**Product**
A desktop two-wheel self-balancing robot with a screen, for teaching programming and control.

**Who needs it and why**
- Schools and hobby clubs. Pupils write the balancing program, then build onto the robot with toy bricks.
- The half with screen and processor must lift off and work on our other bases.

**Use**
- Stands and drives with 50 g of bricks, balanced front to rear, their centre no higher than the robot's top.
- Recovers from a 10° lean with that load.
- Drives at 0.5 m/s on the level.
- Keeps 5 mm of ground clearance at a 10° lean, to cross mats and cables.
- Runs a 45-minute lesson on one charge.
- Colour screen at least 35 mm wide, with three finger keys.
- The front reads as a face.

**Limits**
- At most 105 mm wide, 65 mm deep, 75 mm high and 180 g.
- One 3.7 V lithium cell, charged by USB-C.
- Dry classrooms. It falls over daily, and must survive a drop from a 0.75 m desk.
- A teacher can change a drive unit with hand tools and no soldering.

**Must mate with**
- Our stacking modules: 54 mm square, corner radius 5 mm, M3 screws on a 44 mm square, and a 2 × 15 bus at 2.54 mm pitch, centred 19.1 mm right of the middle.
- Toy-brick pins: 4.8 mm, on an 8 mm grid, on the front, rear and sides.
- Four-pin sensor plugs at 2 mm pitch, at least two.
- Four hobby-servo plugs, reachable from outside.
- microSD cards.

**Volume and cost**
- 5,000 a year.
- Parts and labour under 40 dollars.

**The maker**
- A small electronics firm that moulds its own plastics and assembles by hand with hand drivers.
- Its steel-rule dies cut no web narrower than 2 mm.

**Design reasoning**

**What has to be held upright**

The robot is a pendulum standing on its axle, so the lean sets the torque. I plan on 157 g, plus 50 g of bricks. As a safe bound I put all 207 g level with the top, 44.5 mm above the axle. At 10° the tipping moment is 0.207 × 9.81 × 0.0445 × sin 10° = 0.016 N m, or 0.008 N m a wheel. At a wheel radius of 21.5 mm that pushes on the floor with 0.73 N. The weight is 2.03 N, so the tyres need a friction coefficient of 0.36. Rubber gives that on a clean floor. Recovery takes more than holding, so the motors need a reserve.

**Fitting two drives into 105 mm**

Both motors lie on the wheel axis, tail to tail. If each 18 mm tyre stood 1 mm outside its gearbox's face, the width would be 2 × (34.3 + 1 + 18) = 106.6 mm, which is over the limit. So each wheel is hollow and the gearbox reaches into it. The width falls to 92.2 mm. The tyre's mid-plane then lies only 2.8 mm beyond the gearbox's face, so the gearbox's own bushes can carry the wheel.

**Where the battery goes**

A cell slung under the motors would lower the centre of mass. But a cell 10 mm thick and 30 mm deep, below a 12 mm motor, leaves about 3 mm of ground clearance at a 10° lean. The brief asks for 5 mm. The cell therefore lies in a box above the motors, and the controller sits on that box. The lowest parts are now the cradle's nuts, 8.9 mm above the floor upright and 6.6 mm at 10°.

**Gear ratio, current and running time**

I choose brushed 6 V gearmotors, 12 × 10 mm, with 30:1 spur gears. Brushless drives would be smoother, but the cost aim rules them out. The rated torque is 0.011 N m a wheel, against the 0.008 needed. The bridge limits each motor to 0.4 A, which gives a peak of 0.028 N m. To put all of that on the floor, the tyres would need a friction coefficient of 2 × 0.028 / 0.0215 / 2.03 = 1.28, so on most floors grip limits a recovery before the motors do. Even if its load slows the motor from 530 to 300 rpm, a 43 mm tyre runs at π × 0.043 × 300 / 60 = 0.68 m/s. A 60:1 gearbox would double the torque, but even unloaded, at 265 rpm, it would reach only 0.60 m/s. That leaves too little speed above the required 0.5 m/s to catch a fall.

A converter raises the cell's 3.7 V to 6 V. With both motors at their rating the cell gives 0.6 A to them and 0.45 A to the electronics, so 1.2 Ah lasts 1.2 / 1.05 = 1.14 hours. At the motors' peak the draw is 1.85 A at 3.7 V. A nearly empty cell, at 3.3 V, gives 1.85 × 3.7 / 3.3 = 2.07 A while a recovery lasts. Servos can add 0.9 A, which makes 2.97 A. Two 1 A pins a pole would fall 0.97 A short, so the cell lead has three. The cell, its fuse and its protection board are rated for 3 A as well. That leaves only 1%, and below 3.26 V the total passes 3 A, so the motors' limit must be made to drop there.

A six-pole magnet disc on each motor's tail passes two Hall switches on a small board, which report wheel position.

**Holding motors that get pulled at**

Pupils will pull wheels off. A motor held only by friction would slide and drag its encoder with it. The moulded cradle under the box therefore has a slot for each gearbox's inner plate, with two hooks outside it. The motor's flats fit between walls, and a 1 mm EPDM pad above each motor is squeezed to 0.75 mm to take up variation between motors.

Four M2 screws pass down through box and cradle into knurled brass nuts, turned by finger. At 0.02 N m each pulls at most 0.02 / (0.2 × 0.002) = 50 N. At the front, the cradle's flange lies 6 mm below the floor of the box, so a pillar and half a boss behind each front screw carry that pull.

The hub is driven by the shaft's flat, held by three crush ribs and stopped by a step in its bore. The natural-rubber tyre is stretched over it from 36.2 to 37 mm.

**Brick pins beside a battery**

Front and rear each have two columns of three pin holes, 32 mm apart, and four ears take vertical pins on 64 × 48 mm. A brick pin holds by a lip that springs out behind its hole, so a 1.5 mm groove runs behind each column. A long axle could pass through and pierce the cell. A 1.5 mm wall behind the groove stops it at the two lower levels; the top holes lie above the cell.

**A screen where the screws should be**

A 2.0 inch display has 40.8 mm of active width, but its 46 × 41 mm module covers the two rear stack screws. Bosses can hang from the shell only at the front. There, M3 × 35 screws run into brass inserts. At the rear, M3 × 30 screws run into standoffs soldered to the main board. At 0.1 N m each screw pulls at most 0.1 / (0.2 × 0.003) = 167 N. On an insert 4 mm across and 3 mm long that is 167 / 37.7 = 4.4 MPa of shear. The main board's rear edge snaps behind two barbs, and two small screws hold its front.

**Moulds, bar and sheet**

At 5,000 a year, moulding suits the box, cradle, hubs, shell and keys. It asks for draft, generally 0.5°, and for slides wherever a side wall has holes. Box and cradle are ABS. The shell is PC-ABS, which is tougher, because it surrounds the display in a drop. Nuts are turned from free-cutting brass, and tyres are compression moulded.

The clear acrylic cover and its black tape have webs only 1.4 mm wide in front of the keys. Our dies can't cut those, so both are laser cut. Plain pads and labels are die cut.

**Leads, assembly and service**

Each encoder's six-wire harness loops forward and up through a slot in the floor. The harnesses and the cell lead have spare length over the cell, so the base board can stand on the box's rim while they are plugged in.

The motors go into the cradle, the box drops onto two pegs, and the four screws and nuts close it. Then come the harness ends, cell, base board, controller and stack screws, and last the labels and wheels. To change a drive, the teacher pulls the wheel, lifts off controller and base board, holds the screw heads while undoing the nuts, and unplugs the harness. A spare comes with its encoder fitted.

**Against the brief**

- **Size:** met. 92.2 mm wide, 56.2 mm deep, and 66.8 mm high with the keys at their upper stop (limits 105, 65 and 75 mm).
- **Mass:** met, at 157 g of the 180 g allowed.
- **50 g load at 10° lean:** the holding torque is there. Recovery is to be tested.
- **Speed:** met by calculation, 0.68 m/s at 300 rpm.
- **Ground clearance:** met, 6.6 mm at 10°.
- **Running time:** met by calculation, 68 minutes with both motors at their rating.
- **Cell and charging:** met, one 3.7 V cell and USB-C.
- **Screen and keys:** met, 40.8 mm and three keys.
- **Face:** met, with two eyes and a mouth in the box's front.
- **Modules, pins and card:** met at the sizes given. The controller lifts off after four screws. That it works on the other bases isn't shown: their screw lengths and cell supply over the bus must be checked.
- **Sensor and servo plugs:** met for the plugs, with three sensor ports and four outside servo places. The servos get only 3.7 V.
- **Dry classrooms:** met. The gears are open, so grit and water must stay away.
- **Falls and desk drop:** to be tested. Falling forward, the box's lower front edge lands first, at about 60°. In a drop onto a wheel, the small gearbox shaft takes the blow. Stopped within the 3 mm of rubber over the hub, that averages 0.157 × 9.81 × 0.75 / 0.003 = 385 N. Acting 2.8 mm out, it stresses the 3 mm shaft to 407 MPa, enough to bend mild steel, so a stop that catches the hub must be designed first.
- **Drive change:** met, with hand tools and no soldering, though the robot must be opened.
- **Volume:** the moulds suit 5,000 a year.
- **Cost:** not costed. Part quotes and an assembly time are needed before release. Brushed motors, single-material mouldings and laser-cut sheet without dies serve it.

Two more points stay open. The servo outlets take the cell's 3.7 V, so they suit only 3.7 V micro servos; most hobby servos need 4.8 V or more. The buyer must say whether that will do, or the outlets need a 5 V converter. With no fuse but the cell's own, a stalled servo could overload the cell's lead during a recovery. A current-limit switch on the base board, set to 0.8 A, therefore feeds all the servo outlets and never passes more than 0.9 A. Nothing senses motor temperature, so the base's microcontroller stops a driven wheel that gives no counts for a second. A slow, overloaded wheel still gives counts, at up to (0.4 / 0.17)² = 5.5 times the rated heating, so a time limit at that current has to be worked out and added.

design.py (build123d, millimetres) builds the pieces and their assembly, and ends with product, the parts list, where each made piece names the folder of its shop programs. Its other words: bodies: what moves as one, the first standing still; joins: how the copies of a body hold; joints: a tree, each at 0 in the pose drawn; stops: copies that meet at the end of a range; couples: gears, screws, belts and cables; rolls: how it runs on the floor; cables: drawn only; order: each copy with the way it comes from, and how far; show: about six seconds of the product at work; along: threaded on before the wire is fixed; yearly: how many are made in a year; spec: the ratings, loads, sizes and flows of such a product; turn: leaves its place by turning; drives: what moves each axis; balances: it walks, flies, swims or balances; unit: two parts of one bought reducer or screw. Part 1 of 2:

FILE: design.py
"""The axle runs along x, and the face looks toward -y."""

import math

from build123d import *


ON = (Align.CENTER, Align.CENTER, Align.MIN)
UNDER = (Align.CENTER, Align.CENTER, Align.MAX)
SIDES = (-1, 1)  # left and right, or front and rear
DRAFT = 0.5
SHUT_OFF = 4  # degrees, where a mould's cavity shuts on its core
ROOT_R = 0.5  # where a moulded wall meets its floor
LEAD_IN = 0.3  # at the mouths of holes and slots


def lean(height, angle=DRAFT):
    """How far a drafted wall leans in over that height."""
    return height * math.tan(math.radians(angle))


# The stack
BODY, CORNER_R = 54, 5
TYRE_D = 43
MOTOR_D, MOTOR_FLATS = 12, 10  # N20 gearmotor
BOX_H, SHELL_H = 26, 12.5
AXLE_Z = TYRE_D / 2
BOX_Z = AXLE_Z + MOTOR_D / 2
SHELL_Z = BOX_Z + BOX_H
STACK_PITCH = 44

# Base box; heights from its underside
BOX_WALL, BOX_EDGE_R = 2, 1.5
BRICK, PIN_D, PIN_SEAT_D, PIN_SEAT = 8, 4.85, 6.2, 0.8  # LEGO Technic grid, pin hole and its counterbore
EAR_X, EAR_Y, EAR_R, EAR_H, EAR_TOP = 4 * BRICK, 3 * BRICK, 3.7, 7.8, 24
EAR_WEB, EAR_POCKET_X, EAR_BEVEL, CORING = 0.9, 25, 1.2, 3
BEAM_X, BEAM_Z, BEAM_W, BEAM_FACE, BEAM_RING_D, BEAM_EDGE_R = 2 * BRICK, 12, 7.6, 28, 7, 0.3
BEAM_BACK, LIP_ROOM = BEAM_FACE - EAR_H + PIN_SEAT, 1.5  # a Technic pin's lip springs out in a groove behind the holes
COLUMN_W, GUARD_WALL, GUARD_H = 8.4, 1.5, 15.5  # a wall behind that groove keeps long pins and axles off the cell
BEAM_L = 2 * BRICK + BEAM_W
EYE_D, EYE_PITCH, EYE_Z = 3.3, 16, 16.8
MOUTH_W, MOUTH_H, MOUTH_BEVEL = 24, 1.1, 0.9
CHIN_W, CHIN_H, CHIN_FACE = 21, 6.7, 28.2
VENTS, VENT_PITCH, VENT_W, VENT_H, VENT_Z, VENT_BEVEL = 13, 3, 1.3, 6.3, 20.4, 0.3
SERVO_NOTCH = (11.2, 8.4)  # passes four JR servo plugs, 2.7 x 7.9 each
STACK_SEAT, STACK_BORE_D, STACK_BOSS_D, STACK_BOSS_H, STACK_CLEAR_D = 1.8, 6.1, 9.2, 2, 3.4
CORNER_RIB = 1.5  # beside each stack screw, under the base board's corner
BOARD_SEAT_REACH = 3  # the seat round each rear stack screw runs on so far ahead of it
BOSS_X, BOSS_D, PILOT_D, PILOT_L = 18, 4, 1.1, 3.3  # bosses for the base board's thread-forming screws; each pilot ends above the pin hole
BOSS_Y = 22.7  # 0.7 further out than the stack screws, which leaves the boss a wall at the groove
WIRE_SLOT, WIRE_SLOT_AT, WIRE_SLOT_R, WIRE_SLOT_FLARE = (12, 4.8), (13.5, -15.2), 1.6, 0.8  # passes a ZH plug from below
COLLAR_D, COLLAR_BORE_D, COLLAR_H, CLAMP_SEAT = 6.2, 4.3, 2, 1.5  # each cradle screw's head lies sunk in a collar, out of the cell's reach
RELIEF, RELIEF_AT = (6.8, 19.4, 1), (7.4, -3)  # room over each encoder
MOTOR_PAD, MOTOR_PAD_X, MOTOR_PAD_SEAT = (12, 4, 1), 18, (14.6, 5, 0.75)  # rubber over each motor, squeezed by a quarter

# Motor cradle; heights from the axle
POST_X, POST_Y = 22, 12
CRADLE_X, FLANGE_Y, FLANGE_T = 25.2, 14.8, 2.6
CHANNEL_Y, CHANNEL_H, KEEL_R = 7.3, 6.3, 7.8
TRAY_X, TRAY_FRONT, BACK_Y, CRADLE_WALL = 11.8, 7.7, 8.6, 1.5
APRON_W, APRON_H = 9, 5
LUG_W, CLAMP_HOLE_D, FUNNEL = 5.8, 2.4, 0.5
PILLAR, PEG_AT = (4.6, 3.2), (POST_X, -7.5)  # bears on the box's floor behind each bare front screw
HALF_BOSS_D, PILLAR_WEB = 4.6, 1.2  # takes that screw's pull
PEG_D, PEG_H, PEG_PLAY = 2, 1.8, 0.1
HOOK_T, HOOK_Y, PLATE_PLAY = 1.3, (-4.2, 4.6), 0.15  # two hooks hold each gearbox's inner plate, clear of its gears
CHEEK_X = (11.3, 19.8)  # ribs behind each motor
POST_D, POST_WAIST_D, POST_L, POST_BAND, POST_CHAMFER = 5, 3.8, 10, 1.6, 0.2
POST_THREAD, POST_PITCH, POST_TAP = 2, 0.4, 7.5
KNURL_TEETH, KNURL_DEPTH = 24, 0.15
CRADLE_SCREW_L = 16

# Gearmotor; along its axis from the can's front face, with its 12 mm side along x
MOTOR_X = 25.3
CAN_L, CAP_L, CAN_WALL = 13.6, 1.4, 0.5
MOTOR_L = CAN_L + CAP_L
STAKE, STAKE_PITCH, STAKE_Z = (0.5, 4, 0.2), 3.4, -6  # two dents in each flat hold the magnets
GEARBOX_L, PLATE_T, MIDDLE_PLATE_Z = 9, 0.8, 3
SHAFT_D, SHAFT_FLAT, SHAFT_L, SHAFT_ROUND = 3, 2.5, 10, 2
ROTOR_SHAFT_D, TAIL_L, TAG_PITCH = 1, 4.5, 8.6
PILLAR_AT, GEAR_PIN_AT, FACE_HOLE_PITCH = (3.8, -2.85), (3.2, 1.9), 9
STAGES = [(16, 31), (14, 33), (13, 35), (14, 34)]  # teeth of pinion and wheel, 29.9:1 in all
GEAR_CENTRES = math.hypot(*GEAR_PIN_AT)
DISC_D, DISC_T, DISC_GRIP = 9, 2, 0.015  # six poles
SENSOR_H, DISC_GAP = 1.2, 0.5  # the disc is pushed on against a feeler over the Hall switches

# Encoder board; its socket lies toward -y
ENCODER_T, ENCODER_GAP, ENCODER_W, ENCODER_BACK = 1, 0.2, 11.8, 6.5
ENCODER_TAB_W, ENCODER_TAB_L, ENCODER_FRONT = 13.6, 3.8, 12.1
ENCODER_HOLE_D, TAG_HOLE_D = 1.6, 1.4
ZH_PITCH, ZH_L, ZH_T, ZH_H = 1.5, 12, 3.7, 6  # JST ZH, six ways
ZH_PLUG, ZH_DEPTH = (10.4, 2.8, 5), 4.6
PLUG_GRIP, PLUG_KEY = 0.06, 0.4  # friction fit and polarising rib of every plug

# Wheel; along its axis from the mid-plane, outward
WHEEL_X, TYRE_W, TYRE_BORE_D = 37.1, 18, 30  # each tyre runs 1.2 clear of the box
CROWN_DROP, SHOULDER_R, SIDEWALL_LEAN = 0.6, 3, 0.9
LUGS, GROOVE_W, GROOVE_DEPTH, GROOVE_RUN_OUT, WAVE, RIB_W = 20, 2.3, 1.1, 3, 0.9, 0.9
HUB_D, HUB_W, HUB_WALL, HUB_EDGE_R = 37, 11, 1.5, 1  # rim inside the tyre
TYRE_STRETCH = 0.8
HUB_PLAY, HUB_CRUSH, CRUSH_R, CRUSH_L = 0.05, 0.1, 0.25, 3  # three crush ribs at the bore's outer end grip the shaft
HUB_TEETH, TOOTH_R, TOOTH_W, TOOTH_END = 12, 14.8, 3.9, 8.6
HUB_BOSS_D, HUB_RIB = 6.4, 1
HUB_STOP = MOTOR_X + GEARBOX_L + SHAFT_ROUND - WHEEL_X  # a step in the bore bears on the end of the shaft's flat
HUB_BOSS_END = HUB_STOP - 0.7

# Controller shell; heights from its lower rim
SHELL_WALL, SHELL_EDGE_R = 1.5, 0.8
COVER, COVER_R, COVER_T, COVER_PLAY, TAPE_T, FIT = 50.6, 3.3, 1, 0.2, 0.1, 0.15
DECK_TOP = SHELL_H - COVER_T - TAPE_T
DECK_Z = DECK_TOP - 1.1
SCREEN, SCREEN_Y = (41.6, 31.2), 0.6
DISPLAY, DISPLAY_R, ACTIVE_H, DISPLAY_BORDER = (46, 41, 2.3), 0.5, 30.6, 2.4  # 2.0 inch ILI9342C module
LEDGE_W, LEDGE_T, DISPLAY_PLAY = 5.5, 1.3, 0.2  # its driver's ledge lies to the rear
DISPLAY_Y = SCREEN_Y - ACTIVE_H / 2 - DISPLAY_BORDER + DISPLAY[1] / 2
FLEX_W, FLEX_T, FLEX_FOLD, FLEX_X, FLEX_Y = 12, 0.15, 0.4, -8, 22
KEY, KEY_R, KEY_PITCH, KEY_Y, KEY_PROUD, KEY_TRAVEL = (8, 5.2), 1, 12, -21, 0.6, 0.25
KEY_PLAY = 0.3  # in the cover's openings
KEY_LASH = 0.15  # between a flange and the shell, so that no key holds its switch down
KEY_FLANGE, KEY_FLANGE_T, POWER_FLANGE_T, PIP_D = 0.7, 0.6, 0.9, 1.8
POWER_KEY, POWER_KEY_Z, POWER_KEY_PROUD = (8, 4), 5.3, 0.4
CARD_SLOT, CARD_X, CARD_Z = (12.6, 1.3), -6.4, 5.4  # microSD card, 11 x 0.8
DIMPLE_R, DIMPLE_DEPTH = 5.5, 1.05
SOUND_HOLE_D, SOUND_HOLE_AT = 2, (14.2, 3.6)
GRILLE_D, GRILLE_PITCH, GRILLE_ROW, GRILLE_AT = 1, 3, 2, (5, 6.1)
PRY_W, PRY_H, PRY_Y = 7.8, 0.9, -14.9
SHELL_BOSS_X, INSERT_BOSS_D, INSERT_D, INSERT_L = 18.3, 7.4, 4, 3  # at the front; the display takes the rear corners' room
CATCH_X, CATCH_W, CATCH_BITE, CATCH_PLAY, CATCH_RAMP = 9, 4, 0.4, 0.1, 30  # two barbs under the main board's rear edge
REST_W, REST_BITE = 1.2, 0.7  # two ribs over that edge

# Boards. Both lie with their parts downward, so a board's x is the robot's -x.
BOARD, BOARD_CHAMFER, STACK_HOLE_D, BOARD_HOLE_D = 50, 1.6, 3.2, 1.7
BOARD_SCREW_D, BOARD_SCREW_HEAD, BASE_SCREW_L, MAIN_SCREW_L = 1.4, (2.6, 1.1), 4, 4  # two diameters deep in the plastic
BASE_BOARD_T, MAIN_BOARD_T = 1.2, 1
STANDOFF_D, STANDOFF_L, STANDOFF_SPIGOT, STANDOFF_HOLE_D = 4.5, 5.5, (3.8, 0.9), 3.9  # the rear stack screws' nuts, between the boards
FRONT_STACK_L, REAR_STACK_L = 35, 30
MAIN_BOARD_Z = BASE_BOARD_T + STANDOFF_L
MAIN_BOARD_TOP = MAIN_BOARD_Z + MAIN_BOARD_T
HEADER_PITCH, HEADER_PIN, HEADER_HOLE_D = 2.54, 0.64, 1
REAR_PORT_Y, FRONT_PORT_Y = 13, -14  # servo header and power key; red and blue ports
GROVE, GROVE_PITCH, GROVE_PIN_X, GROVE_HOLE_D = (7.7, 10, 5.2), 2, 18.6, 0.8  # Grove HY2.0 socket
USB, USB_FACE = (7.35, 8.94, 3.26), 26.7  # USB Type-C receptacle
USB_TAB, KEY_NOTCH = 0.25, 0.6  # on the main board's edge
SIDE_SERVO_X, SERVO_TIP, SERVO_LIFT = 13.3, 26.5, 0.3
INNER_SERVO_AT = (2.7, -20.9)
MOTOR_SOCKET_X, MOTOR_SOCKET_Y = (10, -6.8), -17.9  # left motor, right motor
CELL_SOCKET_AT, CELL_PITCH, CELL_PLUG, CELL_PLUG_Z = (1.6, -13.4), 1.25, (8.1, 2.6, 4), 1.2  # Molex PicoBlade, six ways
LIMITER, LIMITER_AT = (2.9, 1.6, 1.1), (4, 13)  # SOT-23 current-limit switch that feeds the servo headers
BUS_X, BUS_ROWS, BUS_SOCKET_H, BUS_HEADER_H, BUS_PIN_L = -19.1, 15, 3.5, 1.5, 3.3  # M-Bus, 2 x 15
CARD_SOCKET, CARD_SOCKET_Y = (13.85, 15.95, 1.68), -17  # Hirose DM3AT
SPEAKER, SPEAKER_AT, SPEAKER_LEADS = (11, 15, 3), (-8.3, -14), (3, 2)  # the leads' pitch and reach
ANTENNA, ANTENNA_AT = (13.75, 5.2, 3.5), (-6.5, 21.5)
TACT, TACT_H, PLUNGER_D = (5.1, 5.1, 1.2), 1.5, 2
SIDE_SWITCH, SIDE_PLUNGER = (2.6, 4.5, 3.3), 0.8
POWER_KEY_X = BODY / 2 - SHELL_WALL - lean(POWER_KEY_Z) - KEY_LASH
SIDE_SWITCH_X = POWER_KEY_X - POWER_FLANGE_T - SIDE_PLUNGER - SIDE_SWITCH[0] / 2

# Cell, pads and labels
CELL, CELL_Y = (40, 30, 10), 2.4  # size 103040
CELL_PAD = (37, 28, 2)  # between the collars
DISPLAY_PAD = (40, 30, 1)  # leaves the display 0.4 under the cover's tape
CELL_TOP = BOX_Z + BOX_WALL + CELL_PAD[2] + CELL[2]
PAD_R, MOTOR_PAD_R = 2, 1
LABEL_T, LABEL_Z = 0.1, 2.8
LEFT_LABEL = [(-18, 0), (19, 0), (19, 16), (-4.2, 16), (-7.6, 13), (-18, 13)]
RIGHT_LABEL = (40, 12.4)
WIRE_D, WIRE_BEND_R = 1, 3.2


def side_plane(side, x):
    """An upright plane at x on that side; it looks outward, and its own x runs along the robot's y."""
    return Plane((side * x, 0, 0), x_dir=(0, side, 0), z_dir=(side, 0, 0))


def face_plane(side, y):
    """An upright plane at y on the front (-1) or the rear (1); it looks outward."""
    return Plane((0, side * y, 0), x_dir=(-side, 0, 0), z_dir=(0, side, 0))


def grown(size, margin):
    return [length + 2 * margin for length in size[:2]]


def pin_holes():
    """The six pin holes of one face."""
    return Locations([(side * BEAM_X, BEAM_Z + level * BRICK) for side in SIDES for level in (-1, 0, 1)])


def stack_screws():
    return GridLocations(STACK_PITCH, STACK_PITCH, 2, 2)


def base_screws():
    return GridLocations(2 * BOSS_X, 2 * BOSS_Y, 2, 2)


def row(x, y):
    """A left and a right place."""
    return Locations([(side * x, y) for side in SIDES])


def post_places():
    return GridLocations(2 * POST_X, 2 * POST_Y, 2, 2)


def key_places():
    return Locations([(column * KEY_PITCH, KEY_Y) for column in (-1, 0, 1)])


# ---------------------------------------------------------------- base


def make_base_box():
    inner = BODY - 2 * BOX_WALL
    root = BODY / 2 - CORNER_R
    with BuildPart() as ear:
        with BuildSketch(Plane.XY.offset(EAR_TOP)) as plan:
            with Locations((EAR_X, EAR_Y)):
                Circle(EAR_R)
                Rectangle(EAR_X - root, 2 * EAR_R, align=(Align.MAX, Align.CENTER))
            chamfer(plan.vertices().group_by(Axis.X)[0].sort_by(Axis.Y)[-1], EAR_BEVEL)
        extrude(amount=-EAR_H, taper=DRAFT)
        for height, way in ((EAR_TOP, -1), (EAR_TOP - EAR_H, 1)):
            with BuildSketch(Plane.XY.offset(height)):
                with Locations((EAR_X, EAR_Y)):
                    Rectangle(EAR_X - EAR_POCKET_X, 2 * (EAR_R - EAR_WEB), align=(Align.MAX, Align.CENTER))
                    Circle(EAR_R, mode=Mode.SUBTRACT)
            extrude(amount=way * CORING, taper=2 * DRAFT, mode=Mode.SUBTRACT)
        with Locations((EAR_X, EAR_Y, EAR_TOP - EAR_H / 2)):
            mouth = PIN_D / 2 + 1.2 * lean(EAR_H / 2)
            Cone(PIN_D / 2, mouth, EAR_H / 2, align=ON, mode=Mode.SUBTRACT)
            Cone(mouth, PIN_D / 2, EAR_H / 2, align=UNDER, mode=Mode.SUBTRACT)
        with Locations((EAR_X, EAR_Y, EAR_TOP)):
            Cylinder(PIN_SEAT_D / 2, PIN_SEAT, align=UNDER, mode=Mode.SUBTRACT)
        with Locations((EAR_X, EAR_Y, EAR_TOP - EAR_H)):
            Cylinder(PIN_SEAT_D / 2, PIN_SEAT, align=ON, mode=Mode.SUBTRACT)
            Box(BRICK, BRICK, PIN_SEAT, align=(Align.MIN, Align.CENTER, Align.MIN), mode=Mode.SUBTRACT)
        mirror(about=Plane.YZ)
        mirror(about=Plane.XZ)

    with BuildPart() as groove:
        # Room for the pins' lips, the counterbore's width, round under the lowest hole
        foot = BEAM_Z - BRICK - PIN_SEAT_D / 2
        with BuildSketch(Plane.XY.offset(foot)):
            with Locations((BEAM_X, BEAM_BACK - LIP_ROOM / 2)):
                Rectangle(PIN_SEAT_D, LIP_ROOM)
        extrude(amount=BOX_H - foot, taper=-DRAFT)
        fillet(groove.edges().filter_by(Axis.Y).group_by(Axis.Z)[0], PIN_SEAT_D / 2 - 0.1)
        mirror(about=Plane.YZ)
        mirror(about=Plane.XZ)

    with BuildPart() as box:
        # Tub, widest at the ears' tops
        with BuildSketch(Plane.XY.offset(EAR_TOP)) as outline:
            RectangleRounded(BODY, BODY, CORNER_R)
        extrude(amount=-EAR_TOP, taper=DRAFT)
        fillet(box.edges().group_by(Axis.Z)[0], BOX_EDGE_R)
        extrude(outline.sketch, amount=BOX_H - EAR_TOP, taper=DRAFT)
        add(ear.part)

        for side in SIDES:
            with BuildSketch(face_plane(side, BEAM_FACE)):
                with row(BEAM_X, BEAM_Z):
                    SlotOverall(BEAM_L, BEAM_W, rotation=90)
            extrude(amount=-CORING)
        fillet(box.edges().filter_by(lambda edge: abs(edge.center().Y) > BEAM_FACE - 0.01), BEAM_EDGE_R)
        with BuildPart() as chin:
            with Locations((0, -CHIN_FACE, 0)):
                Box(CHIN_W, CHIN_FACE - inner / 2, CHIN_H, align=(Align.CENTER, Align.MIN, Align.MIN))
            fillet(chin.edges().group_by(Axis.Y)[0].sort_by(Axis.Z)[:3], 1)

        with BuildSketch(Plane.XY.offset(BOX_H)):
            RectangleRounded(inner, inner, CORNER_R - BOX_WALL)
        extrude(amount=BOX_WALL - BOX_H, taper=DRAFT, mode=Mode.SUBTRACT)
        fillet(box.faces().filter_by(Plane.XY).filter_by(lambda face: abs(face.center().Z - BOX_WALL) < 0.01).edges(), ROOT_R)

        # In each corner: the column behind the beam, the cell's guard, the board's boss and rib, the stack screw's boss, the cradle screw's collar
        with BuildPart():
            wall, column = BODY / 2 - 1, BEAM_BACK - LIP_ROOM / 3
            outer = BEAM_X + COLUMN_W / 2
            for width, back, top in ((COLUMN_W, column, BEAM_Z + BEAM_L / 2), (COLUMN_W, BEAM_BACK - LIP_ROOM - GUARD_WALL, GUARD_H), (2 * (outer - BOSS_X), column, BOX_H)):
                with BuildSketch(Plane.XY.offset(BOX_WALL)):
                    with Locations((outer, wall)):
                        Rectangle(width, wall - back, align=Align.MAX)
                extrude(amount=top - BOX_WALL, taper=DRAFT)
            with BuildSketch(Plane.XY.offset(BOX_WALL)):
                with Locations(((STACK_PITCH + STACK_CLEAR_D) / 2 + 0.1, STACK_PITCH / 2)):
                    Rectangle(BOX_WALL, CORNER_RIB, align=(Align.MIN, Align.CENTER))
            extrude(amount=BOX_H - BOX_WALL, taper=DRAFT)
            with Locations((STACK_PITCH / 2, STACK_PITCH / 2, BOX_WALL)):
                Cone(STACK_BOSS_D / 2, STACK_BOSS_D / 2 - lean(STACK_BOSS_H), STACK_BOSS_H, align=ON)
            with BuildSketch(Plane.XY.offset(BOX_WALL)):
                with Locations((POST_X, POST_Y)):
                    Circle(COLLAR_D / 2)
                    Rectangle(wall - POST_X, COLLAR_D, align=(Align.MIN, Align.CENTER))
            extrude(amount=COLLAR_H, taper=DRAFT)
            mirror(about=Plane.YZ)
            mirror(about=Plane.XZ)

        # The rear corners are filled round their stack screws, open to the front: seats for the base board under the standoffs
        with BuildPart():
            screw = STACK_PITCH / 2
            with BuildSketch(Plane.XY.offset(BOX_WALL)) as seat:
                with Locations((wall, wall)):
                    Rectangle(wall - BOSS_X, wall - BEAM_BACK, align=Align.MAX)
                    Rectangle(wall - screw, wall - screw + BOARD_SEAT_REACH, align=Align.MAX)
                chamfer(seat.vertices().group_by(Axis.X)[-1].sort_by(Axis.Y)[-1], CORNER_R / 2)
            extrude(amount=BOX_H - BOX_WALL, taper=DRAFT)
            with BuildSketch(Plane.XY.offset(BOX_WALL)):
                with Locations((screw, screw - BOARD_SEAT_REACH)):
                    SlotCenterToCenter(2 * BOARD_SEAT_REACH, 2 * (screw - outer), rotation=90)
            extrude(amount=BOX_H - BOX_WALL, taper=-DRAFT, mode=Mode.SUBTRACT)
            mirror(about=Plane.YZ)
        add(groove.part, mode=Mode.SUBTRACT)
        with stack_screws():
            Cone(STACK_BORE_D / 2, STACK_BORE_D / 2 - lean(STACK_SEAT), STACK_SEAT, align=ON, mode=Mode.SUBTRACT)
            Cylinder(STACK_CLEAR_D / 2, BOX_WALL + STACK_BOSS_H, align=ON, mode=Mode.SUBTRACT)
        with Locations((0, 0, BOX_H)), base_screws():
            Cone(PILOT_D / 2 - lean(PILOT_L), PILOT_D / 2 + lean(PILOT_L), PILOT_L, align=UNDER, mode=Mode.SUBTRACT)
            Cone(0.5, 0.9, 0.4, align=UNDER, mode=Mode.SUBTRACT)

        # Pin holes, and the coring between them
        for side in SIDES:
            with Locations(face_plane(side, BEAM_FACE)), pin_holes():
                CounterBoreHole(PIN_D / 2, PIN_SEAT_D / 2, PIN_SEAT, depth=EAR_H)
            with BuildSketch(face_plane(side, BEAM_FACE)):
                with row(BEAM_X, BEAM_Z):
                    Rectangle(BEAM_W - 2 * EAR_WEB, 2 * BRICK)
                with pin_holes():
                    Circle(BEAM_RING_D / 2, mode=Mode.SUBTRACT)
            extrude(amount=-CORING, mode=Mode.SUBTRACT)

        # Eyes and mouth
        with BuildSketch(face_plane(-1, BODY / 2)):
            with Locations([(x * EYE_PITCH / 2, EYE_Z) for x in SIDES]):
                Circle(EYE_D / 2)
            with Locations((0, CHIN_H + MOUTH_H / 2)):
                Rectangle(MOUTH_W, MOUTH_H)
        extrude(amount=-BOX_WALL - 1, mode=Mode.SUBTRACT)
        with BuildSketch(Plane.YZ):
            with Locations((-BODY / 2, CHIN_H + MOUTH_H)):
                Polygon((0, 0), (MOUTH_BEVEL + lean(EAR_TOP), 0), (0, MOUTH_BEVEL + lean(EAR_TOP)), align=None)
        extrude(amount=MOUTH_W / 2, both=True, mode=Mode.SUBTRACT)

        # Bevelled vents on the right; notches for the servo header and two ports on the left
        with BuildSketch(side_plane(1, BODY / 2)):
            with Locations((0, VENT_Z)), GridLocations(VENT_PITCH, 0, VENTS, 1):
                SlotOverall(VENT_H, VENT_W, rotation=90)
        extrude(amount=-BOX_WALL - 1, mode=Mode.SUBTRACT)
        with BuildSketch(side_plane(1, BODY / 2)):
            with Locations((0, VENT_Z)), GridLocations(VENT_PITCH, 0, VENTS, 1):
                SlotOverall(*grown((VENT_H, VENT_W), VENT_BEVEL), rotation=90)
        extrude(amount=-2 * VENT_BEVEL, taper=45, mode=Mode.SUBTRACT)
        with BuildSketch(side_plane(-1, BODY / 2)):
            with Locations((-REAR_PORT_Y, BOX_H)):
                Rectangle(*SERVO_NOTCH, align=(Align.CENTER, Align.MAX))
            with Locations((0, BOX_H), (-FRONT_PORT_Y, BOX_H)):
                Rectangle(*grown((GROVE[1], 2 * GROVE[2]), FIT))
        extrude(amount=-BOX_WALL - 1, mode=Mode.SUBTRACT)

        # Floor: wire slots, holes for the cradle's pegs and screws, room over the encoders, seats of the motor pads
        with BuildSketch():
            with row(*WIRE_SLOT_AT):
                RectangleRounded(*WIRE_SLOT, WIRE_SLOT_R)
        extrude(amount=BOX_WALL, mode=Mode.SUBTRACT)
        with BuildSketch():
            with row(*WIRE_SLOT_AT):
                RectangleRounded(*grown(WIRE_SLOT, WIRE_SLOT_FLARE), WIRE_SLOT_R + WIRE_SLOT_FLARE)
        extrude(amount=WIRE_SLOT_FLARE + 0.1, taper=45, mode=Mode.SUBTRACT)
        with Locations(Plane(origin=(0, 0, 0), x_dir=(-1, 0, 0), z_dir=(0, 0, -1))), row(*PEG_AT):
            CounterSinkHole(PEG_D / 2 + PEG_PLAY, PEG_D / 2 + PEG_PLAY + LEAD_IN, depth=BOX_WALL, counter_sink_angle=90)
        with Locations((0, 0, CLAMP_SEAT)), post_places():
            depth = BOX_WALL + COLLAR_H - CLAMP_SEAT
            Cylinder(CLAMP_HOLE_D / 2, CLAMP_SEAT, align=UNDER, mode=Mode.SUBTRACT)
            Cone(CLAMP_HOLE_D / 2, CLAMP_HOLE_D / 2 + LEAD_IN, LEAD_IN, align=UNDER, mode=Mode.SUBTRACT)
            Cone(COLLAR_BORE_D / 2, COLLAR_BORE_D / 2 + lean(depth), depth, align=ON, mode=Mode.SUBTRACT)
        with GridLocations(2 * MOTOR_PAD_X, 0, 2, 1):
            Box(*MOTOR_PAD_SEAT, align=ON, mode=Mode.SUBTRACT)
        with Locations([(x * RELIEF_AT[0], RELIEF_AT[1]) for x in SIDES]):
            Box(*RELIEF, align=ON, mode=Mode.SUBTRACT)
    return box.part


def make_motor_cradle():
    rise = BOX_Z - AXLE_Z
    pocket_x = MOTOR_X - MOTOR_L + 0.3
    plate_x, slot = MOTOR_X + PLATE_T / 2, PLATE_T + PLATE_PLAY
    with BuildPart() as cradle:
        # Channel with its keel, and the tray under the encoders
        with BuildSketch():
            Rectangle(2 * (plate_x + slot / 2 + HOOK_T), 2 * CHANNEL_Y)
        extrude(amount=-CHANNEL_H, taper=DRAFT)
        fillet(cradle.edges().filter_by(Axis.X).group_by(Axis.Z)[0], 1)
        with BuildSketch(Plane.YZ):
            Circle(KEEL_R - 0.1)
            with Locations((0, 1 - CHANNEL_H)):
                Rectangle(2 * KEEL_R, 2 * KEEL_R, align=(Align.CENTER, Align.MIN), mode=Mode.SUBTRACT)
        extrude(amount=CRADLE_X - 0.1, both=True)
        with BuildPart() as tray:
            with BuildSketch():
                with Locations((0, (BACK_Y - TRAY_FRONT) / 2)):
                    Rectangle(2 * TRAY_X, BACK_Y + TRAY_FRONT)
            extrude(amount=-KEEL_R, taper=DRAFT)
            fillet(tray.edges().group_by(Axis.Z)[0], 1)

        # Flanges; the front ones are cut away where the wires loop
        with BuildSketch() as flange:
            inside = POST_X - LUG_W / 2 - 0.3
            Polygon((TRAY_X - 1, -TRAY_FRONT), (inside, -FLANGE_Y), (CRADLE_X, -FLANGE_Y), (CRADLE_X, FLANGE_Y), (inside, FLANGE_Y), (inside, BACK_Y), (TRAY_X - 1, BACK_Y), align=None)
            fillet(flange.vertices().filter_by(lambda v: abs(v.Y) > POST_Y), 1.5)
            mirror(about=Plane.YZ)
        extrude(amount=-FLANGE_T)

        # Back wall with lugs and cheeks, which stands against the box's floor
        with BuildSketch():
            with Locations((0, BACK_Y - CRADLE_WALL / 2)):
                Rectangle(2 * POST_X, CRADLE_WALL)
            with Locations([(x * cheek, MOTOR_FLATS / 2 + 0.1) for x in SIDES for cheek in CHEEK_X]):
                Rectangle(1.2, 2.5, align=(Align.CENTER, Align.MIN))
        extrude(amount=rise, taper=DRAFT)
        with BuildSketch(Plane.XY.offset(rise)):
            with Locations([(x * POST_X, FLANGE_Y - 0.1) for x in SIDES]):
                RectangleRounded(LUG_W, FLANGE_Y - BACK_Y + 1, 1.5, align=(Align.CENTER, Align.MAX))
        extrude(amount=-rise, taper=-DRAFT)

        # Motor seats with a lead-in, the encoders' pocket and the sockets' windows
        with BuildSketch(Plane.YZ):
            Circle(MOTOR_D / 2)
            Rectangle(MOTOR_D, rise, align=(Align.CENTER, Align.MIN))
            half = MOTOR_FLATS / 2
            Polygon((-half, -MOTOR_D), (half, -MOTOR_D), (half, -3.4), (half + 0.1, 0), (-half - 0.1, 0), (-half, -3.4), align=None, mode=Mode.INTERSECT)
        extrude(amount=plate_x, both=True, mode=Mode.SUBTRACT)
        with BuildSketch():
            with Locations((0, BACK_Y - CRADLE_WALL)):
                Rectangle(2 * pocket_x, 2 * FLANGE_Y, align=(Align.CENTER, Align.MAX))
            with Locations((0, CRADLE_WALL - TRAY_FRONT)):
                Rectangle(APRON_W, FLANGE_Y, align=(Align.CENTER, Align.MAX), mode=Mode.SUBTRACT)
        extrude(amount=-CHANNEL_H, taper=DRAFT, mode=Mode.SUBTRACT)

        # A slot for each gearbox's inner plate, and the gap between its hooks
        with BuildSketch(Plane.XY.offset(-CHANNEL_H)):
            with Locations((plate_x, 0)):
                Rectangle(slot, MOTOR_FLATS + PLATE_PLAY)
            with Locations((plate_x, HOOK_Y[0])):
                Rectangle(2 * HOOK_T, HOOK_Y[1] - HOOK_Y[0], align=Align.MIN)
            mirror(about=Plane.YZ)
        extrude(amount=CHANNEL_H, taper=-DRAFT, mode=Mode.SUBTRACT)
        with BuildSketch():
            with row(plate_x, 0):
                Rectangle(*grown((slot, MOTOR_FLATS + PLATE_PLAY), LEAD_IN))
        extrude(amount=-1, taper=20, mode=Mode.SUBTRACT)

        # Apron between the sockets; the front pillars, with the pegs that locate the cradle
        with BuildSketch():
            with Locations((0, CRADLE_WALL / 2 - TRAY_FRONT)):
                Rectangle(APRON_W, CRADLE_WALL)
        extrude(amount=APRON_H, taper=DRAFT)
        with BuildSketch():
            with row(*PEG_AT):
                SlotOverall(*PILLAR)
        extrude(amount=rise, taper=DRAFT)
        with Locations((0, 0, rise)), row(*PEG_AT):
            Cone(PEG_D / 2, PEG_D / 2 - lean(PEG_H), PEG_H, align=ON)
        chamfer(cradle.edges().group_by(Axis.Z)[-1], LEAD_IN)

        # Screw holes, each with a funnel; half a boss stands behind each front one
        with Locations([(x * POST_X, y, z) for x in SIDES for y, z in ((-POST_Y, 0), (POST_Y, rise))]):
            Cone(CLAMP_HOLE_D / 2, CLAMP_HOLE_D / 2 + FUNNEL, FUNNEL, align=UNDER, mode=Mode.SUBTRACT)
        with BuildSketch(Plane.XY.offset(-FUNNEL)):
            with row(POST_X, -POST_Y):
                Circle(HALF_BOSS_D / 2)
                Rectangle(HALF_BOSS_D, HALF_BOSS_D, align=(Align.CENTER, Align.MAX), mode=Mode.SUBTRACT)
                Rectangle(PILLAR_WEB, POST_Y + PEG_AT[1], align=(Align.CENTER, Align.MIN))
        extrude(amount=FUNNEL + rise, taper=DRAFT)
        with Locations((0, 0, -FLANGE_T)), post_places():
            Cone(CLAMP_HOLE_D / 2, CLAMP_HOLE_D / 2 + lean(FLANGE_T + rise), FLANGE_T + rise, align=ON, mode=Mode.SUBTRACT)
    return cradle.part


def make_post():
    """Knurled thumb nut of the cradle; its bearing face lies at z = 0."""
    with BuildPart() as post:
        Cylinder(POST_WAIST_D / 2, POST_L, align=UNDER)
        with Locations([(0, 0, -band * (POST_L - POST_BAND) / 2) for band in range(3)]):
            Cylinder(POST_D / 2, POST_BAND, align=UNDER)
        chamfer(post.edges().group_by(Axis.Z)[0] + post.edges().group_by(Axis.Z)[-1], POST_CHAMFER)
        with BuildSketch():
            with PolarLocations(POST_D / 2 - KNURL_DEPTH, KNURL_TEETH):
                Polygon((0, 0), (2 * KNURL_DEPTH, -1.7 * KNURL_DEPTH), (2 * KNURL_DEPTH, 1.7 * KNURL_DEPTH), align=None)
        extrude(amount=-POST_L, mode=Mode.SUBTRACT)
        Hole((POST_THREAD - POST_PITCH) / 2)
        CounterSinkHole(POST_THREAD / 2, POST_THREAD / 2 + POST_CHAMFER, depth=POST_TAP, counter_sink_angle=90)
    return post.part


def make_left_label():
    with BuildPart() as label:
        with BuildSketch():
            Polygon(*LEFT_LABEL, align=None)
        extrude(amount=LABEL_T)
    return label.part


def make_right_label():
    with BuildPart() as label:
        Box(*RIGHT_LABEL, LABEL_T, align=(Align.CENTER, Align.MIN, Align.MIN))
    return label.part


def make_pad(size, radius=PAD_R):
    with BuildPart() as pad:
        with BuildSketch():
            RectangleRounded(*size[:2], radius)
        extrude(amount=size[2])
    return pad.part


def make_motor_pad():
    return make_pad(MOTOR_PAD, MOTOR_PAD_R)


def make_cell_pad():
    return make_pad(CELL_PAD)


def make_cell():
    """Lithium polymer pouch; its protection board lies under tape on the ledge at +x."""
    with BuildPart() as cell:
        Box(*CELL, align=ON)
        fillet(cell.edges(), 2)
        with Locations((CELL[0] / 2, 0, CELL[2] - 3)):
            Box(8, CELL[1], 3, align=ON, mode=Mode.SUBTRACT)
    return cell.part


# ---------------------------------------------------------------- wheels


def make_hub():
    face = HUB_W / 2
    floor = face - HUB_WALL
    with BuildPart() as hub:
        # Drum, closed on the outer side
        with BuildSketch(Plane.XZ) as drum:
            r, inside = HUB_D / 2, HUB_D / 2 - HUB_WALL
            Polygon((0, floor), (inside - 2 * lean(floor + face), floor), (inside, -face), (r, -face), (r - 2 * lean(HUB_W), face), (0, face), align=None)
            fillet(drum.vertices().group_by(Axis.Y)[1].sort_by(Axis.X)[-1], ROOT_R)
            fillet(drum.vertices().group_by(Axis.Y)[-1].sort_by(Axis.X)[-1], HUB_EDGE_R)
        revolve(axis=Axis.Z)

        # Ring of teeth that centres the tyre's inner lip; boss and ribs
        with BuildSketch(Plane.XY.offset(floor)):
            with PolarLocations(TOOTH_R - 0.8, HUB_TEETH):
                Rectangle(1.4, TOOTH_W)
        extrude(amount=-floor - TOOTH_END, taper=DRAFT)
        with BuildSketch(Plane.XY.offset(floor)):
            with PolarLocations(TOOTH_R + 1.3, HUB_TEETH):
                Rectangle(3.6, HUB_RIB + 0.1)
        extrude(amount=-floor - face + 1, taper=DRAFT)
        with Locations((0, 0, floor)):
            Cone(HUB_BOSS_D / 2, HUB_BOSS_D / 2 + 2 * lean(floor - HUB_BOSS_END), floor - HUB_BOSS_END, align=UNDER)
        with BuildSketch(Plane.XY.offset(floor)):
            with PolarLocations(TOOTH_R / 2 + 1, HUB_TEETH // 2):
                Rectangle(TOOTH_R - 3.6, HUB_RIB)
        extrude(amount=-4, taper=DRAFT)

        # Bore for the N20's 3 mm D shaft: the round mouth leads, the flat drives, the ribs hold
        with BuildSketch():
            Circle((SHAFT_D + HUB_PLAY) / 2)
            with Locations((SHAFT_FLAT - SHAFT_D / 2 + HUB_PLAY / 2, 0)):
                Rectangle(1, SHAFT_D, align=(Align.MIN, Align.CENTER), mode=Mode.SUBTRACT)
        extrude(amount=face, both=True, mode=Mode.SUBTRACT)
        with Locations((0, 0, face)), PolarLocations(SHAFT_D / 2 - HUB_CRUSH + CRUSH_R, 3, start_angle=60):
            Cylinder(CRUSH_R, CRUSH_L, align=UNDER)
        with Locations(Plane((0, 0, HUB_BOSS_END), z_dir=(0, 0, -1))):
            CounterSinkHole((SHAFT_D + HUB_PLAY) / 2, SHAFT_D / 2 + LEAD_IN, depth=HUB_STOP - HUB_BOSS_END, counter_sink_angle=90)
    return hub.part


def make_tyre():
    r, half = TYRE_D / 2, TYRE_W / 2
    with BuildPart() as groove:
        # One wavy groove, less the carcass and the thin centre rib
        with BuildSketch(Plane.YZ.offset(r - 5)):
            with BuildLine():
                wave = [(-WAVE * math.sin(math.pi * z / 8), z) for z in range(-10, 11, 2)]
                edges = [Spline([(y + way * GROOVE_W / 2, z) for y, z in wave]) for way in SIDES]
                Line(edges[0] @ 0, edges[1] @ 0)
                Line(edges[0] @ 1, edges[1] @ 1)
            make_face()
        extrude(amount=6)
        with BuildSketch(Plane.XZ.rotated((0, 0, -30))):
            with BuildLine():
                floor = ThreePointArc((r - GROOVE_RUN_OUT, -half - 2), (r - GROOVE_DEPTH, 0), (r - GROOVE_RUN_OUT, half + 2))
                Polyline(floor @ 1, (r / 2, half + 2), (r / 2, -half - 2), floor @ 0)
            make_face()
            Rectangle(r - 0.25, RIB_W, align=(Align.MIN, Align.CENTER))
        revolve(axis=Axis.Z, revolution_arc=60, mode=Mode.SUBTRACT)

    with BuildPart() as tyre:
        with BuildSketch(Plane.XZ) as section:
            shoulder = half - SIDEWALL_LEAN
            with BuildLine():
                ThreePointArc((r - CROWN_DROP, -shoulder), (r, 0), (r - CROWN_DROP, shoulder))
                Polyline((r - CROWN_DROP, shoulder), (TYRE_BORE_D / 2, half), (TYRE_BORE_D / 2, -half), (r - CROWN_DROP, -shoulder))
            make_face()
            fillet(section.vertices().group_by(Axis.X)[-1], SHOULDER_R)
            fillet(section.vertices().group_by(Axis.X)[0], 0.5)
            with BuildSketch(mode=Mode.SUBTRACT) as seat:  # the hub's place
                bore = (HUB_D - TYRE_STRETCH) / 2
                Polygon((0, -HUB_W / 2), (bore, -HUB_W / 2), (bore - 2 * lean(HUB_W), HUB_W / 2), (0, HUB_W / 2), align=None)
                fillet(seat.vertices().group_by(Axis.Y)[-1].sort_by(Axis.X)[-1], HUB_EDGE_R)
        revolve(axis=Axis.Z)
        with PolarLocations(0, LUGS, start_angle=180 / LUGS):
            add(groove.part, mode=Mode.SUBTRACT)
    return tyre.part


# ---------------------------------------------------------------- gearmotor, bought as one unit


def can_section(inset=0):
    with BuildSketch(mode=Mode.PRIVATE) as section:
        Circle(MOTOR_D / 2 - inset)
        Rectangle(MOTOR_D, MOTOR_FLATS - 2 * inset, mode=Mode.INTERSECT)
    return section.sketch


def gear_radii(stage):
    """Radii of a stage's pinion and wheel, just inside their pitch circles."""
    return [GEAR_CENTRES * teeth / sum(STAGES[stage]) - 0.02 for teeth in STAGES[stage]]


def both_ends(point):
    return Locations([(way * point[0], way * point[1]) for way in SIDES])


def make_motor_can():
    with BuildPart() as can:
        extrude(can_section(), amount=-CAN_L)
        extrude(Pos(Z=-0.8) * can_section(CAN_WALL), amount=-CAN_L, mode=Mode.SUBTRACT)
        with BuildSketch(Plane.XY.offset(-2)):  # two magnets
            Circle(MOTOR_D / 2 - CAN_WALL / 2)
            Circle(4.1, mode=Mode.SUBTRACT)
            Rectangle(MOTOR_D, 6.5, mode=Mode.INTERSECT)
        extrude(amount=-8.5)
        with BuildSketch(*[face_plane(side, MOTOR_FLATS / 2) for side in SIDES]):
            with row(STAKE_PITCH / 2, STAKE_Z):
                SlotOverall(STAKE[1], STAKE[0], rotation=90)
        extrude(amount=-STAKE[2], mode=Mode.SUBTRACT)
        Hole(ROTOR_SHAFT_D / 2 + 0.02)
    return can.part


def make_motor_cap():
    with BuildPart() as cap:
        extrude(Pos(Z=-CAN_L) * can_section(0.05), amount=-CAP_L)
        with Locations((0, 0, -MOTOR_L)):
            Cylinder(2, ENCODER_GAP, align=UNDER)
            with GridLocations(TAG_PITCH, 0, 2, 1):
                Box(0.3, 1.3, ENCODER_GAP + ENCODER_T + 0.5, align=UNDER)
        Hole(ROTOR_SHAFT_D / 2 + 0.02, depth=2 * MOTOR_L)
    return cap.part


def make_motor_rotor():
    """Shaft with pinion, three-pole armature and commutator."""
    with BuildPart() as rotor:
        with BuildSketch(Plane.XY.offset(-2.5)):
            Circle(3.9)
            with PolarLocations(3.5, 3):
                Rectangle(2.4, 0.9, mode=Mode.SUBTRACT)
        extrude(amount=-7.5)
        with Locations((0, 0, -0.9)):
            Cylinder(1.4, CAN_L - 1, align=UNDER)
        with Locations((0, 0, 2.2)):
            Cylinder(gear_radii(0)[0], 1.2, align=UNDER)
            Cylinder(ROTOR_SHAFT_D / 2, 2.2 + MOTOR_L + TAIL_L, align=UNDER)
    return rotor.part


def make_gearbox_frame():
    with BuildPart() as frame:
        with BuildSketch(Plane.XY, Plane.XY.offset(GEARBOX_L - PLATE_T)):
            RectangleRounded(MOTOR_D, MOTOR_FLATS, 1)
        extrude(amount=PLATE_T)
        with BuildSketch(Plane.XY.offset(MIDDLE_PLATE_Z)):
            RectangleRounded(MOTOR_D, MOTOR_FLATS, 1)
            with Locations((GEAR_PIN_AT[0] - 1.5, GEAR_PIN_AT[1] - 1.5)):
                Rectangle(MOTOR_D, MOTOR_FLATS, align=(Align.MIN, Align.MIN), mode=Mode.SUBTRACT)
        extrude(amount=PLATE_T)
        with both_ends(PILLAR_AT):
            Cylinder(1.1, GEARBOX_L, align=ON)
        with both_ends(GEAR_PIN_AT):
            Cylinder(0.45, GEARBOX_L + 0.05, align=ON)
        with Locations((0, 0, GEARBOX_L)):
            Cylinder(2, 0.6, align=ON)
            with GridLocations(FACE_HOLE_PITCH, 0, 2, 1):
                Cylinder(0.65, PLATE_T, align=UNDER, mode=Mode.SUBTRACT)
            with both_ends(PILLAR_AT):
                Cone(0.7, 1.3, 0.6, align=UNDER, mode=Mode.SUBTRACT)
        with Locations((0, 0, GEARBOX_L - PLATE_T)):
            Cylinder(SHAFT_D / 2 + 0.02, 2, align=ON, mode=Mode.SUBTRACT)
        Cylinder(ROTOR_SHAFT_D / 2 + 0.02, MIDDLE_PLATE_Z + PLATE_T, align=ON, mode=Mode.SUBTRACT)
    return frame.part


def make_gearbox_screw():
    with BuildPart() as screw:
        Cone(0.7, 1.3, 0.6, align=UNDER)
        with PolarLocations(0, 2, start_angle=45, angular_range=180):
            Box(1.5, 0.35, 0.3, align=UNDER, mode=Mode.SUBTRACT)
    return screw.part


def make_cluster(stage, foot, step, top):
    """The wheel of one stage and the pinion of the next."""
    with BuildPart() as cluster:
        with Locations((0, 0, foot)):
            Cylinder(gear_radii(stage)[1], step - foot, align=ON)
            Cylinder(gear_radii(stage + 1)[0], top - foot, align=ON)
        Hole(0.52 if stage == 1 else 0.47)
    return cluster.part


def make_first_cluster():
    return make_cluster(0, PLATE_T + 0.1, 2, 4.9)


def make_second_cluster():
    return make_cluster(1, MIDDLE_PLATE_Z + PLATE_T + 0.1, 4.8, 6.1)


def make_third_cluster():
    return make_cluster(2, 5, 6, GEARBOX_L - PLATE_T - 0.1)


def make_output_shaft():
    with BuildPart() as shaft:
        with Locations((0, 0, GEARBOX_L - PLATE_T - 0.05)):
            Cylinder(SHAFT_D / 2, PLATE_T + 0.05 + SHAFT_L, align=ON)
            chamfer(shaft.edges().group_by(Axis.Z)[-1], 0.3)
            Cylinder(gear_radii(3)[1], 1.95, align=UNDER)
            Cylinder(0.5, GEARBOX_L - PLATE_T - MIDDLE_PLATE_Z, align=UNDER)
        with Locations((SHAFT_FLAT - SHAFT_D / 2, 0, GEARBOX_L + SHAFT_ROUND)):
            Box(1, SHAFT_D, SHAFT_L, align=(Align.MIN, Align.CENTER, Align.MIN), mode=Mode.SUBTRACT)
    return shaft.part


def make_magnet_disc():
    with BuildPart() as disc:
        Cylinder(DISC_D / 2, DISC_T, align=ON)
        Hole((ROTOR_SHAFT_D - DISC_GRIP) / 2)
    return disc.part


# ---------------------------------------------------------------- boards


def make_encoder_board():
    with BuildPart() as board:
        with BuildSketch() as outline:
            with Locations((0, -ENCODER_FRONT)):
                Rectangle(ENCODER_W, ENCODER_FRONT + ENCODER_BACK, align=(Align.CENTER, Align.MIN))
                Rectangle(ENCODER_TAB_W, ENCODER_TAB_L, align=(Align.CENTER, Align.MIN))
            fillet(outline.vertices().group_by(Axis.Y)[-1], 2)
            fillet(outline.vertices().filter_by(lambda v: abs(v.X) < ENCODER_W / 2 + 0.01 and v.Y < 0), 0.6)
            Circle(ENCODER_HOLE_D / 2, mode=Mode.SUBTRACT)
            with GridLocations(TAG_PITCH, 0, 2, 1):
                Circle(TAG_HOLE_D / 2, mode=Mode.SUBTRACT)
        extrude(amount=ENCODER_T)
    return board.part


def board_outline():
    with BuildSketch(mode=Mode.PRIVATE) as outline:
        Rectangle(BOARD, BOARD)
        chamfer(outline.vertices(), BOARD_CHAMFER)
    return outline.sketch


def make_base_board():
    with BuildPart() as board:
        with BuildSketch():
            add(board_outline())
            with stack_screws():
                Circle(STACK_HOLE_D / 2, mode=Mode.SUBTRACT)
            with base_screws():
                Circle(BOARD_HOLE_D / 2, mode=Mode.SUBTRACT)
            with Locations((GROVE_PIN_X, 0), (GROVE_PIN_X, FRONT_PORT_Y)), GridLocations(0, GROVE_PITCH, 1, 4):
                Circle(GROVE_HOLE_D / 2, mode=Mode.SUBTRACT)
            for at, columns, rows in (((SIDE_SERVO_X, REAR_PORT_Y), 3, 4), (INNER_SERVO_AT, 4, 3)):
                with Locations(at), GridLocations(HEADER_PITCH, HEADER_PITCH, columns, rows):
                    Circle(HEADER_HOLE_D / 2, mode=Mode.SUBTRACT)
        extrude(amount=BASE_BOARD_T)
    return board.part


def make_main_board():
    with BuildPart() as board:
        with BuildSketch():
            add(board_outline())
            for x, side, d in ((STACK_PITCH / 2, -1, STACK_HOLE_D), (SHELL_BOSS_X, -1, BOARD_HOLE_D), (STACK_PITCH / 2, 1, STANDOFF_HOLE_D)):
                with row(x, side * STACK_PITCH / 2):
                    Circle(d / 2, mode=Mode.SUBTRACT)
        extrude(amount=MAIN_BOARD_T)
        with BuildSketch():  # a tab brings the USB socket's mouth out to the wall's face
            with Locations((BOARD / 2, 0)):
                Trapezoid(USB[1] + 4, USB_TAB, 20, rotation=-90, align=(Align.CENTER, Align.MIN))
        extrude(amount=MAIN_BOARD_T)
        with BuildSketch():  # a notch leaves the power key its stroke
            with Locations((BOARD / 2 - KEY_NOTCH + 1, REAR_PORT_Y)):
                SlotCenterToCenter(POWER_KEY[0], 2, rotation=90)
        extrude(amount=MAIN_BOARD_T, mode=Mode.SUBTRACT)
    return board.part


# ---------------------------------------------------------------- bought connectors and switches, standing on z = 0


def make_grove_port(tail=1.9):
    """Its mouth lies at x = 0 and looks toward +x. tail: how far its legs reach below its seat."""
    back = GROVE_PIN_X - BODY / 2
    with BuildPart() as port:
        Box(*GROVE, align=(Align.MAX, Align.CENTER, Align.MIN))
        with Locations((0, 0, 0.7)):
            Box(6, GROVE[1] - 1.3, GROVE[2] - 1.5, align=(Align.MAX, Align.CENTER, Align.MIN), mode=Mode.SUBTRACT)
            Box(3, 6, GROVE[2], align=(Align.MAX, Align.CENTER, Align.MIN), mode=Mode.SUBTRACT)
        with Locations((back, 0, 2.3)), GridLocations(0, GROVE_PITCH, 1, 4):
            Box(7, 0.5, 0.5, align=(Align.MIN, Align.CENTER, Align.MAX))
            Box(0.5, 0.5, 2.3 + tail, align=UNDER)
    return port.part


def make_red_port():
    """The surface-mount kind, so that no leg comes up under the display."""
    with BuildPart() as port:
        add(make_grove_port(tail=0))
        with Locations((GROVE_PIN_X - BODY / 2, 0, 0)), GridLocations(0, GROVE_PITCH, 1, 4):
            Box(1.2, 0.5, 0.3, align=(Align.MAX, Align.CENTER, Align.MIN))
    return port.part


def make_standoff():
    """Its shoulder lies at z = 0, and its spigot in the board."""
    with BuildPart() as standoff:
        Cylinder(STANDOFF_D / 2, STANDOFF_L, align=ON)
        Cylinder(STANDOFF_SPIGOT[0] / 2, STANDOFF_SPIGOT[1], align=UNDER)
        with Locations((0, 0, STANDOFF_L)):
            CounterSinkHole(1.5, 1.7, counter_sink_angle=90)
    return standoff.part


def make_side_servo_header():
    """Angled 4 x 3 pin header on two feet; the middle row of legs stands at x = 0."""
    with BuildPart() as header:
        with Locations((4.5, 0, 0)):
            Box(HEADER_PITCH, 4 * HEADER_PITCH, SERVO_LIFT + 3 * HEADER_PITCH, align=(Align.MIN, Align.CENTER, Align.MIN))
            Box(HEADER_PITCH, 3 * HEADER_PITCH, SERVO_LIFT, align=(Align.MIN, Align.CENTER, Align.MIN), mode=Mode.SUBTRACT)
        for level in range(3):
            x, z = (1 - level) * HEADER_PITCH, SERVO_LIFT + (level + 0.5) * HEADER_PITCH + HEADER_PIN / 2
            with Locations((x, 0, z)), GridLocations(0, HEADER_PITCH, 1, 4):
                Box(SERVO_TIP - SIDE_SERVO_X - x, HEADER_PIN, HEADER_PIN, align=(Align.MIN, Align.CENTER, Align.MAX))
                Box(HEADER_PIN, HEADER_PIN, z + 2.2, align=UNDER)
    return header.part

def make_inner_servo_header():
    with BuildPart() as header:
        Box(4 * HEADER_PITCH, 3 * HEADER_PITCH, 2.5, align=ON)
        with Locations((0, 0, -2.2)), GridLocations(HEADER_PITCH, HEADER_PITCH, 4, 3):
            Box(HEADER_PIN, HEADER_PIN, 10.7, align=ON)
    return header.part


def make_bus_socket():
    with BuildPart() as socket:
        Box(5, BUS_ROWS * HEADER_PITCH, BUS_SOCKET_H, align=ON)
        with Locations((0, 0, 0.3)), GridLocations(HEADER_PITCH, HEADER_PITCH, 2, BUS_ROWS):
            Box(HEADER_PIN, HEADER_PIN, BUS_SOCKET_H, align=ON, mode=Mode.SUBTRACT)
    return socket.part


def make_bus_header():
    with BuildPart() as header:
        Box(5, BUS_ROWS * HEADER_PITCH, BUS_HEADER_H, align=ON)
        with GridLocations(HEADER_PITCH, HEADER_PITCH, 2, BUS_ROWS):
            Box(HEADER_PIN, HEADER_PIN, BUS_HEADER_H + BUS_PIN_L, align=ON)
    return header.part


def make_socket(size, plug, depth):
    with BuildPart() as socket:
        Box(*size, align=ON)
        with Locations((0, 0, size[2] - depth)):
            Box(plug[0] - PLUG_GRIP, *plug[1:], align=ON, mode=Mode.SUBTRACT)
            Box(plug[0] / 2 + 0.2, size[1], depth, align=(Align.CENTER, Align.MIN, Align.MIN), mode=Mode.SUBTRACT)
    return socket.part


def make_plug(size, ways, pitch):
    with BuildPart() as plug:
        Box(*size, align=ON)
        Box(size[0] / 2, size[1] / 2 + PLUG_KEY, size[2], align=(Align.CENTER, Align.MIN, Align.MIN))
        with Locations((0, 0, size[2])), GridLocations(pitch, 0, ways, 1):
            Box(pitch - 0.2, 1.5, 1, align=UNDER, mode=Mode.SUBTRACT)
    return plug.part


def make_motor_socket():
    return make_socket((ZH_L, ZH_T, ZH_H), ZH_PLUG, ZH_DEPTH)


def make_motor_plug():
    return make_plug(ZH_PLUG, 6, ZH_PITCH)


def make_cell_socket():
    return make_socket((9.3, 3.7, 4.7), CELL_PLUG, 4.7 - CELL_PLUG_Z)


def make_cell_plug():
    return make_plug(CELL_PLUG, 6, CELL_PITCH)


def make_servo_limiter():
    with BuildPart() as limiter:
        Box(*LIMITER, align=ON)
    return limiter.part


def make_usb_socket():
    """Its mouth lies at x = 0 and looks toward +x."""
    with BuildPart() as socket:
        with BuildSketch(Plane.YZ):
            with Locations((0, USB[2] / 2)):
                RectangleRounded(*USB[1:], 1.5)
        extrude(amount=-USB[0])
        with BuildSketch(Plane.YZ):
            with Locations((0, USB[2] / 2)):
                SlotOverall(8.34, 2.56)
        extrude(amount=-6.2, mode=Mode.SUBTRACT)
        with Locations((-1.7, 0, USB[2] / 2)):
            Box(5, 6.69, 0.7, align=(Align.MAX, Align.CENTER, Align.CENTER))
    return socket.part


def make_card_socket():
    with BuildPart() as socket:
        Box(*CARD_SOCKET, align=ON)
        with Locations((0, -2, MAIN_BOARD_Z - CARD_Z - 0.1)):
            Box(11.2, CARD_SOCKET[1], 0.85, mode=Mode.SUBTRACT)
    return socket.part


def make_tact_switch():
    with BuildPart() as switch:
        Box(*TACT, align=ON)
        with Locations((0, 0, 0.4)):
            Cylinder(PLUNGER_D / 2 + 0.05, TACT[2], align=ON, mode=Mode.SUBTRACT)
    return switch.part


def make_tact_plunger():
    with BuildPart() as plunger:
        with Locations((0, 0, TACT_H)):
            Cylinder(PLUNGER_D / 2, TACT_H - 0.4 - KEY_TRAVEL, align=UNDER)
    return plunger.part


def make_side_switch():
    with BuildPart() as switch:
        Box(*SIDE_SWITCH, align=ON)
        with Locations((SIDE_SWITCH[0] / 2, 0, SIDE_SWITCH[2] / 2)):
            Box(1.2 + KEY_TRAVEL, 2.1, 1.3, align=(Align.MAX, Align.CENTER, Align.CENTER), mode=Mode.SUBTRACT)
    return switch.part


def make_side_plunger():
    with BuildPart() as plunger:
        with Locations((SIDE_SWITCH[0] / 2 + SIDE_PLUNGER, 0, SIDE_SWITCH[2] / 2)):
            Box(1.2 + SIDE_PLUNGER, 2, 1.2, align=(Align.MAX, Align.CENTER, Align.CENTER))
    return plunger.part


def make_speaker():
    with BuildPart() as speaker:
        with BuildSketch():
            RectangleRounded(*SPEAKER[:2], 1.5)
        extrude(amount=SPEAKER[2])
        with BuildSketch(Plane.XY.offset(SPEAKER[2])):
            RectangleRounded(*grown(SPEAKER, -1), 2)
            RectangleRounded(*grown(SPEAKER, -2), 1, mode=Mode.SUBTRACT)
        extrude(amount=-0.4, mode=Mode.SUBTRACT)
    return speaker.part


def make_antenna():
    """A bridge of tinned strip."""
    with BuildPart() as antenna:
        Box(*ANTENNA, align=ON)
        Box(ANTENNA[0] - 0.6, ANTENNA[1], ANTENNA[2] - 0.3, align=ON, mode=Mode.SUBTRACT)
    return antenna.part


def make_display():
    """Glass and backlight; the flex tail is soldered to the board, and folds round the ledge as the module is laid down."""
    edge, land, drop = DISPLAY[1] / 2, FLEX_Y - DISPLAY_Y, DISPLAY_PAD[2]
    with BuildPart() as display:
        with BuildSketch():
            RectangleRounded(*DISPLAY[:2], DISPLAY_R)
        extrude(amount=DISPLAY[2])
        with Locations((0, edge, LEDGE_T)):
            Box(DISPLAY[0], LEDGE_W, DISPLAY[2], align=(Align.CENTER, Align.MAX, Align.MIN), mode=Mode.SUBTRACT)
        with BuildSketch(Plane.YZ.offset(FLEX_X)) as flex:
            for inset, mode in ((0, Mode.ADD), (FLEX_T, Mode.SUBTRACT)):
                with Locations((land - 1.3, inset - drop)):
                    Rectangle(edge + FLEX_FOLD - land + 1.3 - inset, drop + LEDGE_T + FLEX_T - 2 * inset, align=Align.MIN, mode=mode)
            fillet(flex.vertices().group_by(Axis.X)[-1], FLEX_FOLD)
        extrude(amount=FLEX_W / 2, both=True)
    return display.part


# ---------------------------------------------------------------- controller


def catch_windows():
    """The room over each barb, open through the deck for the steel that forms it; the three sides that shut on the core lean more than the back."""
    foot, back, height = Plane.XY.offset(MAIN_BOARD_Z - CATCH_PLAY), BOARD / 2 + 0.3, SHELL_H - MAIN_BOARD_Z
    with BuildPart(mode=Mode.PRIVATE) as windows:
        with BuildSketch(foot):
            with row(CATCH_X, back):
                Rectangle(CATCH_W, 2, align=(Align.CENTER, Align.MAX))
        extrude(amount=height, taper=-SHUT_OFF)
        with BuildSketch(foot):
            Rectangle(BODY, 2 * back)
        extrude(amount=height, taper=-DRAFT, mode=Mode.INTERSECT)
    return windows.part
